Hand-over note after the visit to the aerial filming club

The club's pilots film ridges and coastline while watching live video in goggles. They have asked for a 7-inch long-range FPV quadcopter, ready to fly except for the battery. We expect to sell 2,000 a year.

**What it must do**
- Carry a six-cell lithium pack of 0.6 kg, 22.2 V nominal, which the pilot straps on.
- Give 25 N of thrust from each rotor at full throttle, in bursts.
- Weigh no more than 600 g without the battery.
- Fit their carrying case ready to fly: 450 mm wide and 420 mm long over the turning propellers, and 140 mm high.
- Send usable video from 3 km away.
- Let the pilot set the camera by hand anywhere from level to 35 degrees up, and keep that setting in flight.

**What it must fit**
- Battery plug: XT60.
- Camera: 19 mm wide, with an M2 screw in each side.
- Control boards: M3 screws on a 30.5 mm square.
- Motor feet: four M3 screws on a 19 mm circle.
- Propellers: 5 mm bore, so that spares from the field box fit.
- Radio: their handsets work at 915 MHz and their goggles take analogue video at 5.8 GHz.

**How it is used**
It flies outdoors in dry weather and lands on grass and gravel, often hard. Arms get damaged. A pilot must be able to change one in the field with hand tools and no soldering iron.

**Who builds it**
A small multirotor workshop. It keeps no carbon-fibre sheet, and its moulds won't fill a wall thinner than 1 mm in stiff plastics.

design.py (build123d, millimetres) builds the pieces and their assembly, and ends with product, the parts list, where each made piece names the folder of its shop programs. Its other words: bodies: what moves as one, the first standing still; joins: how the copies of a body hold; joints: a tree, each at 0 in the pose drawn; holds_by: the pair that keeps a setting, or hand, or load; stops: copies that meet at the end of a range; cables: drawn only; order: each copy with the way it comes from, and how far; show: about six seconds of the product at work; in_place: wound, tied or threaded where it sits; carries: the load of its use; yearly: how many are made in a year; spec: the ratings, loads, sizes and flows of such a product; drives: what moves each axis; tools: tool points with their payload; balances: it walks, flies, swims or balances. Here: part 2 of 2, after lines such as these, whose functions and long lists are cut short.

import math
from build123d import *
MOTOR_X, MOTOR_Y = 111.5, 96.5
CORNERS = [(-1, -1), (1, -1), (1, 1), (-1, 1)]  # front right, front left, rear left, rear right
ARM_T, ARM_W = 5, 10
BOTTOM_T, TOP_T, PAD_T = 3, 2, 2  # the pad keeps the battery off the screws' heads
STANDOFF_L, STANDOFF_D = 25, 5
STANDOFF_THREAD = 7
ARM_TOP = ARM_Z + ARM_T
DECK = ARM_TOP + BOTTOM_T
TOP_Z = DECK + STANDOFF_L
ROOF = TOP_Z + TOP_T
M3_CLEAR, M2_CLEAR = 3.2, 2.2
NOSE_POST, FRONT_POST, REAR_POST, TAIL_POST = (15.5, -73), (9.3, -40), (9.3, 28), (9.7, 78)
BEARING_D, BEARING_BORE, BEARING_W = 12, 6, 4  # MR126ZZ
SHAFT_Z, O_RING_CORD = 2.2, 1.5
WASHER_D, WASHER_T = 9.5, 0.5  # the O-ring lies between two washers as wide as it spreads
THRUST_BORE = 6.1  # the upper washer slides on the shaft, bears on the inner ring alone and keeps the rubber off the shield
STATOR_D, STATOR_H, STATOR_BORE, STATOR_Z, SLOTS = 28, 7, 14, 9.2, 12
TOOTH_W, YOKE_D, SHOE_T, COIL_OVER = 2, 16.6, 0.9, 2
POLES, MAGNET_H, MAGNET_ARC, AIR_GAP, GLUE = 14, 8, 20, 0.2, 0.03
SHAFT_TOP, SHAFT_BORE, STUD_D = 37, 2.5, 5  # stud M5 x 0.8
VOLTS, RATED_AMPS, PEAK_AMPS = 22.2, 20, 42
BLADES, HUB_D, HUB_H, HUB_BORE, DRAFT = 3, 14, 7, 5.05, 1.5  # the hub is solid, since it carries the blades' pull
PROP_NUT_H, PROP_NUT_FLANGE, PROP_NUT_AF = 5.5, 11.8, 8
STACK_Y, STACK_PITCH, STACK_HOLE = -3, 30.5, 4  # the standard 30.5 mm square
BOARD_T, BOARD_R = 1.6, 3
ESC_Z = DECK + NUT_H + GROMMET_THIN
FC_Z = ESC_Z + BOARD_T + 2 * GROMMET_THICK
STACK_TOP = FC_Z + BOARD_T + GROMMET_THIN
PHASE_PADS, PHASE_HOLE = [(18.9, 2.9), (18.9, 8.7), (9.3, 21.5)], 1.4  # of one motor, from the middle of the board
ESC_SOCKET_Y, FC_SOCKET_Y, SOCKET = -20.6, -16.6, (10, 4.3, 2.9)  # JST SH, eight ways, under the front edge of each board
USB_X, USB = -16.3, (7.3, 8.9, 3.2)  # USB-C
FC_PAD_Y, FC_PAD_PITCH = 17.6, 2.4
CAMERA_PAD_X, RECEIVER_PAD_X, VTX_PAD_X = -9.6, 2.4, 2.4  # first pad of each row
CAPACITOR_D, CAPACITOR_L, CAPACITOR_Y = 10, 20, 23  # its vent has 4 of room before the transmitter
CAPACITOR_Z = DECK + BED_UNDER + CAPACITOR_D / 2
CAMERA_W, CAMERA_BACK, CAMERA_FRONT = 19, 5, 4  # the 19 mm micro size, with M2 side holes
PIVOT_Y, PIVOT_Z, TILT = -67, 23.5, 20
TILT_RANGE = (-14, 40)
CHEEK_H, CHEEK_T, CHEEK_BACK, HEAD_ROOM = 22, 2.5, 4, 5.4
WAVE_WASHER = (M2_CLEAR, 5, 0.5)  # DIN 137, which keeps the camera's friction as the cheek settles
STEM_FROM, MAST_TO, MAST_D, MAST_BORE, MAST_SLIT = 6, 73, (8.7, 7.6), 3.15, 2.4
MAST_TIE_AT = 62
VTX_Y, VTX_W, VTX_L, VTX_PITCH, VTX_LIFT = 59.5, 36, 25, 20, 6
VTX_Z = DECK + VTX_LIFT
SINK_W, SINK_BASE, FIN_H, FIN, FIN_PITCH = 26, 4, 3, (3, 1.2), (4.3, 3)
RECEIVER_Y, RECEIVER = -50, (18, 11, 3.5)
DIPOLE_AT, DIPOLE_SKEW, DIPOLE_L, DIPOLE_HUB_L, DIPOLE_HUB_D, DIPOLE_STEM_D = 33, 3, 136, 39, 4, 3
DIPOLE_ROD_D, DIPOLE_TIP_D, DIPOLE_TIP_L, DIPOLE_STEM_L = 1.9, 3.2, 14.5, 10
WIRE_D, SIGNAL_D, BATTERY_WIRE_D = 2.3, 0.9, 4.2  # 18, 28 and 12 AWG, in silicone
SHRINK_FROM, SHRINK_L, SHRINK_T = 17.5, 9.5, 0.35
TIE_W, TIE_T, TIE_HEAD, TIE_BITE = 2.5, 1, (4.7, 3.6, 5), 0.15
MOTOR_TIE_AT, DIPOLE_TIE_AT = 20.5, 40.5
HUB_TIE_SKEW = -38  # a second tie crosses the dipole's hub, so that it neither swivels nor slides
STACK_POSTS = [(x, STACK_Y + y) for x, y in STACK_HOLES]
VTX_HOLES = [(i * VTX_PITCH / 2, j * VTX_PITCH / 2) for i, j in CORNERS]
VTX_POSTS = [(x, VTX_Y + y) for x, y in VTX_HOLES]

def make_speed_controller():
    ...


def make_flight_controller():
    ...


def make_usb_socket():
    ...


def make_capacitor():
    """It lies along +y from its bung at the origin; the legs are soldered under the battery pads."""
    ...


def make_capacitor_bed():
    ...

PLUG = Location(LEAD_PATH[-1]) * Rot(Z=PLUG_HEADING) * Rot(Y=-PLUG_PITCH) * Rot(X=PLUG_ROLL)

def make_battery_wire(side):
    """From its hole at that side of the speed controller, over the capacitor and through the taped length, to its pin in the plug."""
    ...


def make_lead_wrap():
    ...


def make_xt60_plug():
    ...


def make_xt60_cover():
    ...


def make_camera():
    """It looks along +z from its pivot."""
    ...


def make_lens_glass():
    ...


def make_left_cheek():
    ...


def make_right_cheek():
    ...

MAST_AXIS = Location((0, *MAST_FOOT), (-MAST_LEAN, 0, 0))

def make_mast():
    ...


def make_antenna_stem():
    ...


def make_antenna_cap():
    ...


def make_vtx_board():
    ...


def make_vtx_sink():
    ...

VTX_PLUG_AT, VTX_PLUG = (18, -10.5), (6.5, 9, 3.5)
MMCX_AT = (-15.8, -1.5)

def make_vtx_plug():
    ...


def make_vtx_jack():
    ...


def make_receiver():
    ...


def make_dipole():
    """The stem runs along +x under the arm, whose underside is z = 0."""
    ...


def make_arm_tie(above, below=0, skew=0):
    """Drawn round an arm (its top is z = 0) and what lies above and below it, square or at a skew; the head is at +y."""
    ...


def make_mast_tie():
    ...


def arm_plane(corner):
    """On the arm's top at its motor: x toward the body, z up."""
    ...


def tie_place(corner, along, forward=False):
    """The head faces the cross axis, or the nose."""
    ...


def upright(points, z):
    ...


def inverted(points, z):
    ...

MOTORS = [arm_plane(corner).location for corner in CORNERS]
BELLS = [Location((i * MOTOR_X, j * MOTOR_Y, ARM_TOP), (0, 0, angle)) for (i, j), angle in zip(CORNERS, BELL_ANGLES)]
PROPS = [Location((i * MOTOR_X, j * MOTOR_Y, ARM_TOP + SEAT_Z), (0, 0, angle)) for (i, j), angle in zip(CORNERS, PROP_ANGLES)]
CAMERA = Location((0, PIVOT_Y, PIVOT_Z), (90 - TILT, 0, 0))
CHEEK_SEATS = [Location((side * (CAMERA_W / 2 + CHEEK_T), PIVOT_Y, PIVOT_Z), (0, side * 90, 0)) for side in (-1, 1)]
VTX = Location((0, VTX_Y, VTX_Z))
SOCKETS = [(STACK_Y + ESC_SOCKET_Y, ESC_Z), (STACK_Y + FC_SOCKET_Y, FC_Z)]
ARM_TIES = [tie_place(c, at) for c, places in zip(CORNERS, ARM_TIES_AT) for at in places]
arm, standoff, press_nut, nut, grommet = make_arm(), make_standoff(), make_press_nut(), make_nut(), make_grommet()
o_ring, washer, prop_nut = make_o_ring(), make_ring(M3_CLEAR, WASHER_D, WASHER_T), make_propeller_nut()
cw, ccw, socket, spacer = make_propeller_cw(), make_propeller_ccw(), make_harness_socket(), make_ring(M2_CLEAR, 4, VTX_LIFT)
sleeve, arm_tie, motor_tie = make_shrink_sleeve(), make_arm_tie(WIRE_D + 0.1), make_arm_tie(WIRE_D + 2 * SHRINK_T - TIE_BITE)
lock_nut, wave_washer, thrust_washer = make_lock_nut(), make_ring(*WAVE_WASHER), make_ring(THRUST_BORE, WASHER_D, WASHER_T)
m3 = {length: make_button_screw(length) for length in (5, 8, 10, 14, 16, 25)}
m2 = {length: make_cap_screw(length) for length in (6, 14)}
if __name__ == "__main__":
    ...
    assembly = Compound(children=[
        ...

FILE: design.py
        *[bell * Location((0, 0, SHAFT_Z - WASHER_T), (180, 0, 0)) * m3[5] for bell in BELLS],  # Shaft screw
        *[place * cw for place in PROPS[0::2]],  # Propeller CW
        *[place * ccw for place in PROPS[1::2]],  # Propeller CCW
        *[place * Pos(Z=HUB_H) * prop_nut for place in PROPS],  # Propeller nut
        *[place * m3[25] for place in inverted(STACK_POSTS, ARM_TOP)],  # Stack screw
        *[place * nut for place in upright(STACK_POSTS, DECK)],  # Stack nut
        *[place * lock_nut for place in upright(STACK_POSTS, STACK_TOP)],  # Stack lock nut
        *[place * grommet for place in upright(STACK_POSTS, ESC_Z) + inverted(STACK_POSTS, FC_Z + BOARD_T)],  # Grommet
        Location((0, STACK_Y, ESC_Z)) * make_speed_controller(),  # Speed controller-1
        Location((0, STACK_Y, FC_Z)) * make_flight_controller(),  # Flight controller-1
        *[Location((0, y, z), (0, 180, 0)) * socket for y, z in SOCKETS],  # Harness socket
        Location((USB_X, STACK_Y, FC_Z + BOARD_T)) * make_usb_socket(),  # USB socket-1
        Location((0, CAPACITOR_Y, CAPACITOR_Z)) * make_capacitor(),  # Capacitor-1
        Location((0, CAPACITOR_Y + CAPACITOR_L / 2, DECK)) * make_capacitor_bed(),  # Capacitor bed-1
        Location() * make_battery_wire(-1),  # Plus wire-1
        Location() * make_battery_wire(1),  # Minus wire-1
        Location() * make_lead_wrap(),  # Taped lead-1
        PLUG * make_xt60_cover(),  # XT60 cover-1
        PLUG * make_xt60_plug(),  # XT60 plug-1
        CAMERA * make_camera(),  # Camera-1
        CAMERA * make_lens_glass(),  # Camera lens-1
        Location((*NOSE_POST, TOP_Z - CHEEK_H)) * make_left_cheek(),  # Left cheek-1
        Location((-NOSE_POST[0], NOSE_POST[1], TOP_Z - CHEEK_H)) * make_right_cheek(),  # Right cheek-1
        *[place * wave_washer for place in CHEEK_SEATS],  # Camera washer
        *[place * Pos(Z=WAVE_WASHER[2]) * m2[6] for place in CHEEK_SEATS],  # Camera screw
        VTX * make_vtx_board(),  # Transmitter board-1
        VTX * make_vtx_sink(),  # Transmitter heat sink-1
        VTX * make_vtx_plug(),  # Transmitter plug-1
        VTX * make_vtx_jack(),  # Transmitter jack-1
        *[place * spacer for place in upright(VTX_POSTS, DECK)],  # Transmitter spacer
        *[place * m2[14] for place in inverted(VTX_POSTS, ARM_TOP)],  # Transmitter screw
        Location() * make_mast(),  # Mast-1
        MAST_AXIS * make_antenna_stem(),  # Antenna stem-1
        MAST_AXIS * make_antenna_cap(),  # Antenna cap-1
        MAST_AXIS * Pos(Z=MAST_TIE_AT) * make_mast_tie(),  # Mast tie-1
        Location((0, RECEIVER_Y, DECK)) * make_receiver(),  # Receiver-1
        MOTORS[0] * Pos(DIPOLE_AT, 0, -ARM_T) * make_dipole(),  # Dipole-1
        tie_place(CORNERS[0], DIPOLE_TIE_AT, True) * make_arm_tie(WIRE_D + 0.1, DIPOLE_STEM_D - TIE_BITE),  # Dipole tie-1
        tie_place(CORNERS[0], DIPOLE_AT) * make_arm_tie(WIRE_D + SHRINK_T, DIPOLE_STEM_D - TIE_BITE, HUB_TIE_SKEW),  # Hub tie-1
        *[motor * Pos(X=SHRINK_FROM) * sleeve for motor in MOTORS],  # Shrink sleeve
        *[tie_place(corner, MOTOR_TIE_AT, True) * motor_tie for corner in CORNERS],  # Sleeve tie
        *[place * arm_tie for place in ARM_TIES],  # Arm tie
    ])


# ================================================================ wiring
def xyz(vector):
    return [round(v, 2) + 0.0 for v in vector]


def cable(diameter, colour, points):
    """points: (place, direction), or (place, direction, body) where it isn't on the frame."""
    return {"d": diameter, "finish": f"{colour} rubber", "through": [[p[2] if len(p) > 2 else "frame", xyz(p[0]), xyz(p[1])] for p in points]}


def motor_wire(corner, lane):
    """From the winding, along the arm and over the speed controller to a phase pad. Lane 0 is nearest the cross axis."""
    (i, j), arm = corner, arm_plane(corner)
    across, along = i * j * (1 - lane) * WIRE_D, arm.x_dir
    lying, sleeved, board = WIRE_D / 2 + 0.05, WIRE_D / 2 + SHRINK_T, ESC_Z + BOARD_T + WIRE_D / 2
    at = lambda u, z: arm.from_local_coords((u, across, z))
    (pad_x, pad_y), (x, lift) = PHASE_PADS[(1, 0, 2)[lane]], ((10.9, 2.6), (8.5, 2.6), (9.3, 0))[lane]
    pad = Vector(i * pad_x, STACK_Y + j * pad_y, board + 0.05)
    points = [(at(11, STATOR_Z - COIL_OVER), along * 0.26 - Vector(0, 0, 1)), (at(SHRINK_FROM + 0.5, sleeved), along), (at(SHRINK_FROM + SHRINK_L, sleeved), along),
              (at(36, lying), along), (at(102, lying), along), (at(110, lying + 3.4 + lift / 4), along + Vector(0, 0, 0.4 + lift / 8))]
    if j > 0:  # round the rear standoff
        points.append(((i * (17.2, 14.9, 13.3)[lane], (25, 26.2, 27)[lane], board - 1.2 + lift), (-i * 0.5, -0.85, 0.3)))
    if lift:  # over the third wire and inside the grommet to the side of the board
        points += [((i * x, STACK_Y + j * 16, board + lift), (0, -j, 0)), (pad, (i, 0, -0.25))]
    else:
        points.append((pad, (-i * 0.4, -j, 0)))
    return cable(WIRE_D, "black", points)


def fc_pad(first, k, way):
    return (first + k * FC_PAD_PITCH, STACK_Y + way * FC_PAD_Y, FC_Z + BOARD_T + SIGNAL_D / 2), (0, way, 0)


def camera_wire(k, colour):
    # a bight behind the camera gives the slack for its whole tilt
    back = Plane(CAMERA)
    return cable(SIGNAL_D, colour, [fc_pad(CAMERA_PAD_X, k, -1), ((-4.4 + k, -38, 29), (0.1, -1, 0)), ((k - 2, -50, 19), (0.1, -1, 0)),
                                    (back.from_local_coords((k - 1, 4, -CAMERA_BACK)), back.z_dir, "camera")])


def receiver_wire(k, colour):
    return cable(SIGNAL_D, colour, [fc_pad(RECEIVER_PAD_X, k, -1), ((1.5 + k, -36, 26), (-0.1, -1, -0.3)),
                                    ((1.5 + k, RECEIVER_Y + 2, DECK + RECEIVER[2]), (0, -0.7, -1))])


def vtx_wire(k, colour):
    plug = (VTX_PLUG_AT[0] + 2.1 - 1.2 * (3 - k), VTX_Y + VTX_PLUG_AT[1] - VTX_PLUG[1] / 2, VTX_Z + BOARD_T + VTX_PLUG[2] / 2)
    return cable(SIGNAL_D, colour, [fc_pad(VTX_PAD_X, k, 1), ((12 + 1.2 * k, 23.5 - 0.8 * k, 28), (1, 0.7, 0)), ((21.2 + k, 35.5, 25), (0, 1, -0.3)), (plug, (-0.2, 1, -0.1))])


def harness_wire(k, colour):
    """Way 1 lies at +x on both boards."""
    low, high = (Vector(3.5 - k, y - SOCKET[1] / 2 - 1.5, z - SOCKET[2] / 2) for y, z in SOCKETS)
    return cable(0.8, colour, [(low, (0, -1, 0)), (low + (0, -4.5, (FC_Z - ESC_Z) / 2), (0, 0, 1)), (low + (0, 0, FC_Z - ESC_Z), (0, 1, 0)), (high, (0, 1, 0))])


def video_coax():
    mast, z = Plane(MAST_AXIS), VTX_Z + BOARD_T + 1.8
    return cable(1.8, "black", [((MMCX_AT[0] - 2, VTX_Y + MMCX_AT[1] - 2, z), (-0.6, 1, 0)), ((-20.3, 64, z - 1.5), (0.1, 1, -0.5)),
                                ((-17.5, 70.5, 16.8), (0.7, 0.7, -0.3)), ((-10, 73.6, 15.4), (1, 0.3, -0.1)), ((0, 80, 14.6), (0.15, 1, 0.3)), (mast.from_local_coords((0, 0, STEM_FROM)), mast.z_dir)])


def radio_coax():
    arm = arm_plane(CORNERS[0])
    at, back = lambda u, v, z: arm.from_local_coords((u, v, z)), -arm.x_dir
    return cable(1.1, "black", [((-RECEIVER[0] / 2, RECEIVER_Y + 2, DECK + 1.8), (-1, 0.3, 0)), ((-16, -43, DECK + 1.2), (-1, 0.6, 0)),
                                (at(96, -4.15, 0.62), back), (at(59.5, -4.15, 0.62), back), (at(55.3, -5.7, 0.3), back - arm.y_dir * 0.6 - Vector(0, 0, 0.5)),
                                (at(50.2, -5.3, -ARM_T - 0.5), back + arm.y_dir * 1.5 - Vector(0, 0, 1.4)),
                                (at(DIPOLE_AT + DIPOLE_STEM_L, 0, -ARM_T - DIPOLE_STEM_D / 2), back)])


# ================================================================ product
def copies(name, first, last=None):
    return [f"{name}-{k}" for k in range(first, (last or first) + 1)]


def put(names, way, travel=30):
    return {"put": names, "from": xyz(way), "travel": travel}


def thread(male, d, pitch, start, end):
    return {"male": male, "d": d, "pitch": pitch, "from": list(start), "to": list(end)}


def made(folder, material, finish, **more):
    return {"folder": folder, "material": material, "finish": finish, **more}


def bought(name, material, finish, grams, **more):
    return {"bought": name, "material": material, "finish": finish, "grams": grams, **more}


def black(name):
    return {"bought": name, "finish": "blackened steel"}


UP, DOWN = (0, 0, 1), (0, 0, -1)
ROTORS = ["front right rotor", "front left rotor", "rear left rotor", "rear right rotor"]
PROPELLERS = ["Propeller CW-1", "Propeller CCW-1", "Propeller CW-2", "Propeller CCW-2"]
LAMINATE, ARM_PLATE = "phenolic laminate", "aluminium 7075-T6"
CARBON = "#2e2f31 plastic"
STATOR = "wound stator 2807, 12 slots, 1300 KV, 25 V 20 A, 42 A peak"
BEARING = "ball bearing MR126ZZ 6 x 12 x 4"
LEAD = "XT60 battery lead, 12 AWG, 60 A, 180 A in bursts, taped"
FPV_CAMERA = "FPV camera 19 mm, 1200 TVL, 5 V 0.6 W"
TRANSMITTER = "video transmitter 5.8 GHz, 9 V 4 W, with heat sink"
ANTENNA = "video antenna 5.8 GHz, circular polarised, 160 mm with its MMCX lead"
TIE = bought("cable tie 2.5 x 100, nylon, 80 N", "pa66", "black plastic", 0.2, flexible=True)
BATTERY_KG, EMPTY_GRAMS, THRUST = 0.6, 470, 25
TORQUE_PER_AMP = 60 / (2 * math.pi * 1300)


def rotor_copies(k):
    return [*copies("Magnet", POLES * (k - 1) + 1, POLES * k), *copies("Bearing inner ring", 2 * k - 1, 2 * k), PROPELLERS[k - 1],
            *[f"{name}-{k}" for name in ("Flux ring", "Bell cap", "Shaft", "Thrust washer", "Shaft O-ring", "Shaft washer", "Shaft screw", "Propeller nut")]]


def motor_joins(k):
    # the bearings' outer rings and the flux ring are bedded in retaining compound as well as pressed
    return [*[[magnet, f"Flux ring-{k}", "glue"] for magnet in copies("Magnet", POLES * (k - 1) + 1, POLES * k)],
            *[[ring, f"Motor base-{k}", "press"] for ring in copies("Bearing outer ring", 2 * k - 1, 2 * k)],
            # the inner rings are a close sliding fit, kept in place by their balls, the collar and the O-ring
            *[[ring, f"Shaft-{k}", "press"] for ring in copies("Bearing inner ring", 2 * k - 1, 2 * k)],
            [f"Bell cap-{k}", f"Flux ring-{k}", "press"], [f"Bell cap-{k}", f"Shaft-{k}", "press"], [f"Stator core-{k}", f"Motor base-{k}", "glue"],
            [f"Sleeve tie-{k}", f"Arm-{k}", "tie"],
            *[[tie, f"Arm-{k}", "tie"] for tie in copies("Arm tie", 2 * k - 1, 2 * k)]]


def motor_steps(k):
    bell = [put([f"Bell cap-{k}"], UP), put([f"Shaft-{k}"], DOWN, 40), put([f"Flux ring-{k}"], DOWN),
            put(copies("Magnet", POLES * (k - 1) + 1, POLES * k), DOWN)]  # the cured bell is balanced to 0.08 g mm with epoxy putty
    lower, upper = ([f"Bearing outer ring-{n}", f"Bearing inner ring-{n}"] for n in (2 * k - 1, 2 * k))
    motor = [put([f"Motor base-{k}"], UP), put(upper, UP), put([f"Stator core-{k}", f"Stator winding-{k}"], UP),
             put([f"@bell {k}"], UP),  # a hollow anvil in the empty lower seat backs the upper inner ring and guides the shaft
             put(lower, DOWN),  # one sleeve pushes both rings; jaws hold the base by its foot, and an anvil backs the shaft's tip
             put([f"Thrust washer-{k}"], DOWN), put([f"Shaft O-ring-{k}"], DOWN), put([f"Shaft washer-{k}"], DOWN), put([f"Shaft screw-{k}"], DOWN)]
    return [{"group": f"bell {k}", "steps": bell}, {"group": f"motor {k}", "steps": motor}, put([f"@motor {k}"], UP, 40),
            put(copies("Motor screw", 4 * k - 3, 4 * k), DOWN)]


product = {
    "name": "7-inch long-range FPV quadcopter",
    "yearly": 2000,
    "pieces": {
        "Bottom plate": made("bottom_plate", LAMINATE, CARBON),
        "Clamp plate": made("clamp_plate", LAMINATE, CARBON),
        "Top plate": made("top_plate", LAMINATE, "#4a4b4c plastic"),
        "Arm": made("arm", ARM_PLATE, "black anodised"),
        "Battery pad": made("battery_pad", "rubber CR", "black rubber"),
        "Standoff": bought("round standoff M3 x 25, female-female, 5 across", "aluminium", "black anodised", 1, threads=[
            thread(False, 3, 0.5, (0, 0, 0), (0, 0, STANDOFF_THREAD)), thread(False, 3, 0.5, (0, 0, STANDOFF_L), (0, 0, STANDOFF_L - STANDOFF_THREAD))]),
        "Motor base": made("motor_base", "aluminium 7075-T6", "black anodised"),
        "Flux ring": made("flux_ring", "structural steel S355", "black paint"),
        "Bell cap": made("bell_cap", "aluminium 7075-T6", "aluminium"),
        "Shaft": made("shaft", "stainless steel 420", "stainless steel"),
        "Propeller CW": made("propeller_cw", "PC", "#0e0e14 plastic"),
        "Propeller CCW": made("propeller_ccw", "PC", "#0e0e14 plastic"),
        "Left cheek": made("left_cheek", "TPU", "black plastic"),
        "Right cheek": made("right_cheek", "TPU", "black plastic"),
        "Mast": made("mast", "TPU", "black plastic"),
        "Speed controller": made("speed_controller", "FR4", "black plastic"),
        "Flight controller": made("flight_controller", "FR4", "black plastic"),
        "Stator core": bought(STATOR, "silicon steel", "#3c463e paint", 12.5),
        "Stator winding": bought(STATOR, "copper", "copper", 7.5),
        "Magnet": bought("arc magnet N52H, 8 x 5.2 x 1.2, nickel plated", "neodymium", "nickel", 0.36),
        "Bearing outer ring": bought(BEARING, "bearing steel", "steel", 1),
        "Bearing inner ring": bought(BEARING, "bearing steel", "steel", 0.7),
        "Thrust washer": bought(f"brass washer {THRUST_BORE} x {WASHER_D} x {WASHER_T}", "brass", "brass", 0.18),
        "Shaft O-ring": {"bought": f"ORING {BEARING_BORE}x{O_RING_CORD}"},
        "Shaft washer": bought(f"brass washer {M3_CLEAR} x {WASHER_D} x {WASHER_T}", "brass", "brass", 0.27),
        # every screw that ends in metal, the camera's too, goes in with medium thread lock
        "Shaft screw": {"bought": "ISO7380 M3x5"},
        "Propeller nut": bought("low flanged nylon-insert lock nut M5, 5.5 high", "steel", "blackened steel", 1.4, threads=[thread(False, STUD_D, 0.8, (0, 0, 0), (0, 0, PROP_NUT_H))]),
        "Press nut": black("CLINCH M3"),
        "Arm screw": black("ISO7380 M3x14"),
        "Long arm screw": black("ISO7380 M3x16"),
        "Plate screw": black("ISO7380 M3x8"),
        "Motor screw": black("ISO7380 M3x10"),
        "Stack screw": black("ISO7380 M3x25"),
        "Stack nut": black("ISO4032 M3"),
        "Stack lock nut": black("ISO10511 M3"),
        "Camera screw": black("ISO4762 M2x6"),
        "Camera washer": black("DIN137 M2"),
        "Transmitter screw": black("ISO4762 M2x14"),
        "Transmitter spacer": bought("nylon spacer 2.2 x 4 x 6", "pa66", "black plastic", 0.06),
        "Grommet": bought("silicone damping grommet M3, for a 4 mm hole in a 1.6 mm board", "silicone", "#c8b432 rubber", 0.12),
        "Harness socket": bought("JST SH socket and plug, 8 ways", "pa66", "white plastic", 0.25),
        "USB socket": bought("USB-C socket, 16 pins", "stainless steel", "stainless steel", 0.6),
        "Capacitor": bought("low-ESR electrolytic capacitor 1000 uF 35 V, 10 x 20", "aluminium", "black plastic", 2.8),
        "Capacitor bed": bought("neutral-cure silicone adhesive", "silicone", "black rubber", 0.2),
        "Plus wire": bought(LEAD, "copper in silicone", "red rubber", 4.2),
        "Minus wire": bought(LEAD, "copper in silicone", "black rubber", 4.5),
        "Taped lead": bought(LEAD, "PVC", "#232323 rubber", 1),
        "XT60 cover": bought(LEAD, "pa66", "#484a4a plastic", 0.6),
        "XT60 plug": bought(LEAD, "brass in pa66", "#f5c400 plastic", 3.5),
        "Camera": bought(FPV_CAMERA, "plastic with brass inserts", "black plastic", 7, threads=[
            thread(False, 2, 0.4, (side * CAMERA_W / 2, 0, 0), (side * (CAMERA_W / 2 - 3.5), 0, 0)) for side in (-1, 1)]),
        "Camera lens": bought(FPV_CAMERA, "glass", "#10161c plastic", 0.07),
        "Transmitter board": bought(TRANSMITTER, "FR4", "black plastic", 5),
        "Transmitter heat sink": bought(TRANSMITTER, "aluminium", "black anodised", 8, threads=[
            thread(False, 2, 0.4, (x, y, BOARD_T), (x, y, BOARD_T + SINK_BASE)) for x, y in VTX_HOLES]),
        "Transmitter plug": bought(TRANSMITTER, "pa66", "white plastic", 0.4),
        "Transmitter jack": bought(TRANSMITTER, "brass", "brass", 0.8),
        "Antenna stem": bought(ANTENNA, "coaxial cable", "black plastic", 4),
        "Antenna cap": bought(ANTENNA, "PC", "#7a1018 plastic", 3),
        "Receiver": bought("radio receiver 915 MHz, 5 V 0.5 W, in a shrink sleeve", "FR4", "#1c2a22 plastic", 1),
        "Dipole": bought("T dipole antenna 915 MHz, with its coaxial lead", "sheathed wire", "black plastic", 3.5),
        "Shrink sleeve": bought("heat-shrink sleeve 6 x 9.5", "polyolefin", "black plastic", 0.1, flexible=True),
        "Arm tie": TIE, "Sleeve tie": TIE, "Dipole tie": TIE, "Hub tie": TIE, "Mast tie": TIE,
    },
    "bodies": {"frame": ["Bottom plate-1"], **{name: rotor_copies(k) for k, name in enumerate(ROTORS, 1)},
               "camera": ["Camera-1", "Camera lens-1", *copies("Camera washer", 1, 2), *copies("Camera screw", 1, 2)]},
    "joins": [
        *[join for k in range(1, 5) for join in motor_joins(k)],
        *[[press_nut, "Bottom plate-1", "press"] for press_nut in copies("Press nut", 1, 6)],
        ["Taped lead-1", "Plus wire-1", "glue"], ["Taped lead-1", "Minus wire-1", "glue"],  # wound with adhesive tape
        ["XT60 plug-1", "Plus wire-1", "solder"], ["XT60 plug-1", "Minus wire-1", "solder"],
        ["Battery pad-1", "Top plate-1", "glue"], ["Receiver-1", "Bottom plate-1", "glue"],  # by double-sided tape
        ["Capacitor bed-1", "Bottom plate-1", "glue"], ["Capacitor bed-1", "Capacitor-1", "glue"],
        ["Right cheek-1", "Standoff-1", "press"], ["Left cheek-1", "Standoff-2", "press"],
        ["Mast-1", "Standoff-7", "press"], ["Mast-1", "Standoff-8", "press"],
        ["Antenna stem-1", "Mast-1", "press"], ["Mast tie-1", "Mast-1", "tie"],
        *[[tie, part, "tie"] for tie in ("Dipole tie-1", "Hub tie-1") for part in ("Arm-1", "Dipole-1")],
        *[[part, "Speed controller-1", "solder"] for part in ("Harness socket-1", "Capacitor-1", "Plus wire-1", "Minus wire-1")],
        *[[part, "Flight controller-1", "solder"] for part in ("Harness socket-2", "USB socket-1")],
    ],
    "joints": [
        *[{"name": name, "type": "hinge", "on": "frame", "moves": name, "at": [i * MOTOR_X, j * MOTOR_Y, ARM_TOP + STATOR_Z], "axis": [0, 0, -i * j]}
          for name, (i, j) in zip(ROTORS, CORNERS)],
        {"name": "camera tilt", "type": "hinge", "on": "frame", "moves": "camera", "at": [0, PIVOT_Y, PIVOT_Z], "axis": [-1, 0, 0],
         "range": [angle - TILT for angle in TILT_RANGE], "holds_by": ["Camera screw-2", "Left cheek-1"]},
    ],
    "stops": [{"joint": "camera tilt", "at": angle - TILT, "between": ["Camera-1", name]} for angle, name in zip(TILT_RANGE, ("Bottom plate-1", "Top plate-1"))],
    # 7.3 mN m per ampere: 20 A for good and 42 A at full power, at 21,500 rpm
    "drives": [{"joint": name, "by": [f"Stator core-{k}", f"Flux ring-{k}"], "rated": round(RATED_AMPS * TORQUE_PER_AMP, 3),
                "peak": round(PEAK_AMPS * TORQUE_PER_AMP, 3), "speed": 21500 * 6} for k, name in enumerate(ROTORS, 1)],
    "tools": [{"on": "Battery pad-1", "at": [0, 0, ROOF + PAD_T], "payload_kg": BATTERY_KG}],  # the battery, which the pilot straps on
    "balances": True,  # it flies

    # Rails: battery 22.2 V (25.2 V full) through the XT60 lead to the speed controller, and 1 A over the harness to the flight controller
    #        Hovering takes 7 A. The speed controller bears 80 A for good and the 168 A of a burst at full throttle, and reads up to 220 A
    #        The lead bears 60 A for good and 180 A in bursts; the flight controller throttles back when the mean of 10 s passes 60 A
    #        Each board has a 26 V suppressor on this rail; the bridges are rated 40 V and the converters 55 V
    #        10 V 0.3 A and 3.3 V 0.08 A on the speed controller, for its gate drivers and processors
    #        9 V 1 A on the flight controller, for the video transmitter; 5 V 1 A for camera and receiver; 3.3 V 0.2 A for processor and sensors
    # Each motor: one three-phase bridge of the speed controller (20 A for good, 50 A in bursts), three 18 AWG wires; the rotor's place is read from back-EMF
    # Harness: battery, ground, four throttle signals, current, second ground
    # Camera: 5 V, ground, video. Receiver: 5 V, ground, two serial lines, coaxial lead to the dipole
    # Video transmitter: 9 V, ground, video, control, coaxial lead to the mast
    # Stop: the handset's arming switch or loss of the link stops all four bridges; the XT60 plug isolates
    # There is no fuse; the flight controller watches the battery's voltage and current
    "cables": [
        *[motor_wire(corner, lane) for corner in CORNERS for lane in range(3)],
        *[harness_wire(k, colour) for k, colour in enumerate(("black", "red", "white", "white", "white", "white", "yellow", "black"))],
        *[camera_wire(k, colour) for k, colour in enumerate(("yellow", "black", "red"))],
        *[receiver_wire(k, colour) for k, colour in enumerate(("green", "white", "red", "black"))],
        *[vtx_wire(k, colour) for k, colour in enumerate(("red", "black", "yellow", "green"))],
        video_coax(), radio_coax(),
    ],
    "order": [
        put(["Bottom plate-1"], UP), put(copies("Press nut", 1, 6), UP),
        put(copies("Stack screw", 1, 4), DOWN), put(copies("Stack nut", 1, 4), UP),
        *[put([arm], DOWN) for arm in copies("Arm", 1, 4)], put(["Clamp plate-1"], DOWN), put(copies("Arm screw", 1, 6), DOWN),
        put(copies("Standoff", 1, 8), UP), put(copies("Long arm screw", 1, 2) + copies("Plate screw", 1, 6), DOWN),
        *[step for k in range(1, 5) for step in motor_steps(k)],
        put(copies("Shrink sleeve", 1, 4), UP),  # they come shrunk on the motors' wires
        put(["Receiver-1"], UP),
        put(copies("Transmitter spacer", 1, 4), UP),
        put(["Transmitter board-1", "Transmitter heat sink-1", "Transmitter plug-1", "Transmitter jack-1"], UP), put(copies("Transmitter screw", 1, 4), DOWN),
        {"group": "speed controller", "steps": [put(["Speed controller-1"], UP), put(["Harness socket-1"], DOWN), put(["Capacitor-1"], DOWN), put(copies("Grommet", 1, 4), DOWN)]},
        put(["@speed controller"], UP), {"put": ["Capacitor bed-1"], "in_place": "poured"},
        put(["Plus wire-1", "Minus wire-1", "Taped lead-1", "XT60 cover-1", "XT60 plug-1"], UP),
        {"group": "flight controller", "steps": [put(["Flight controller-1"], UP), put(["Harness socket-2"], DOWN), put(["USB socket-1"], UP), put(copies("Grommet", 5, 8), UP)]},
        put(["@flight controller"], UP), put(copies("Stack lock nut", 1, 4), UP),
        {"group": "camera", "steps": [put(["Camera-1", "Camera lens-1"], UP), put(["Left cheek-1"], (1, 0, 0)), put(["Right cheek-1"], (-1, 0, 0)),
                                      *[put([f"Camera {part}-{k}"], (side, 0, 0)) for k, side in ((1, -1), (2, 1)) for part in ("washer", "screw")]]},
        put(["@camera"], UP), put(["Mast-1"], UP), put(["Antenna stem-1", "Antenna cap-1"], Plane(MAST_AXIS).z_dir, 80),
        put(["Dipole-1"], DOWN),
        {"put": ["Mast tie-1", "Dipole tie-1", "Hub tie-1", *copies("Sleeve tie", 1, 4), *copies("Arm tie", 1, 8)], "in_place": "tied"},
        put(["Top plate-1"], UP), put(copies("Plate screw", 7, 14), UP), put(["Battery pad-1"], UP),
        put(PROPELLERS, UP), put(copies("Propeller nut", 1, 4), UP),
    ],
    "show": [
        {"move": {"camera tilt": 15}, "seconds": 0.8},
        {"move": {name: 360 for name in ROTORS}, "seconds": 1.5},
        {"move": {name: 3600 for name in ROTORS}, "seconds": 3, "steady": True},
        {"move": {"camera tilt": -15, **{name: 3960 for name in ROTORS}}, "seconds": 1.2},
    ],
    "carries": [{"on": ["Battery pad-1"], "newtons": round(4 * THRUST * BATTERY_KG / (BATTERY_KG + EMPTY_GRAMS / 1000))}],  # the battery, at full thrust
    "spec": {
        "grams": EMPTY_GRAMS,
        "volts": VOLTS,
        "mates": [["Bottom plate-1", "holes 30.5"], ["Arm-1", "PCD 19"]],
        "loads": [{"on": f"Propeller nut-{k}", "newtons": THRUST, "way": list(UP)} for k in (1, 3)],  # a front and a rear rotor; the others mirror them
    },
}
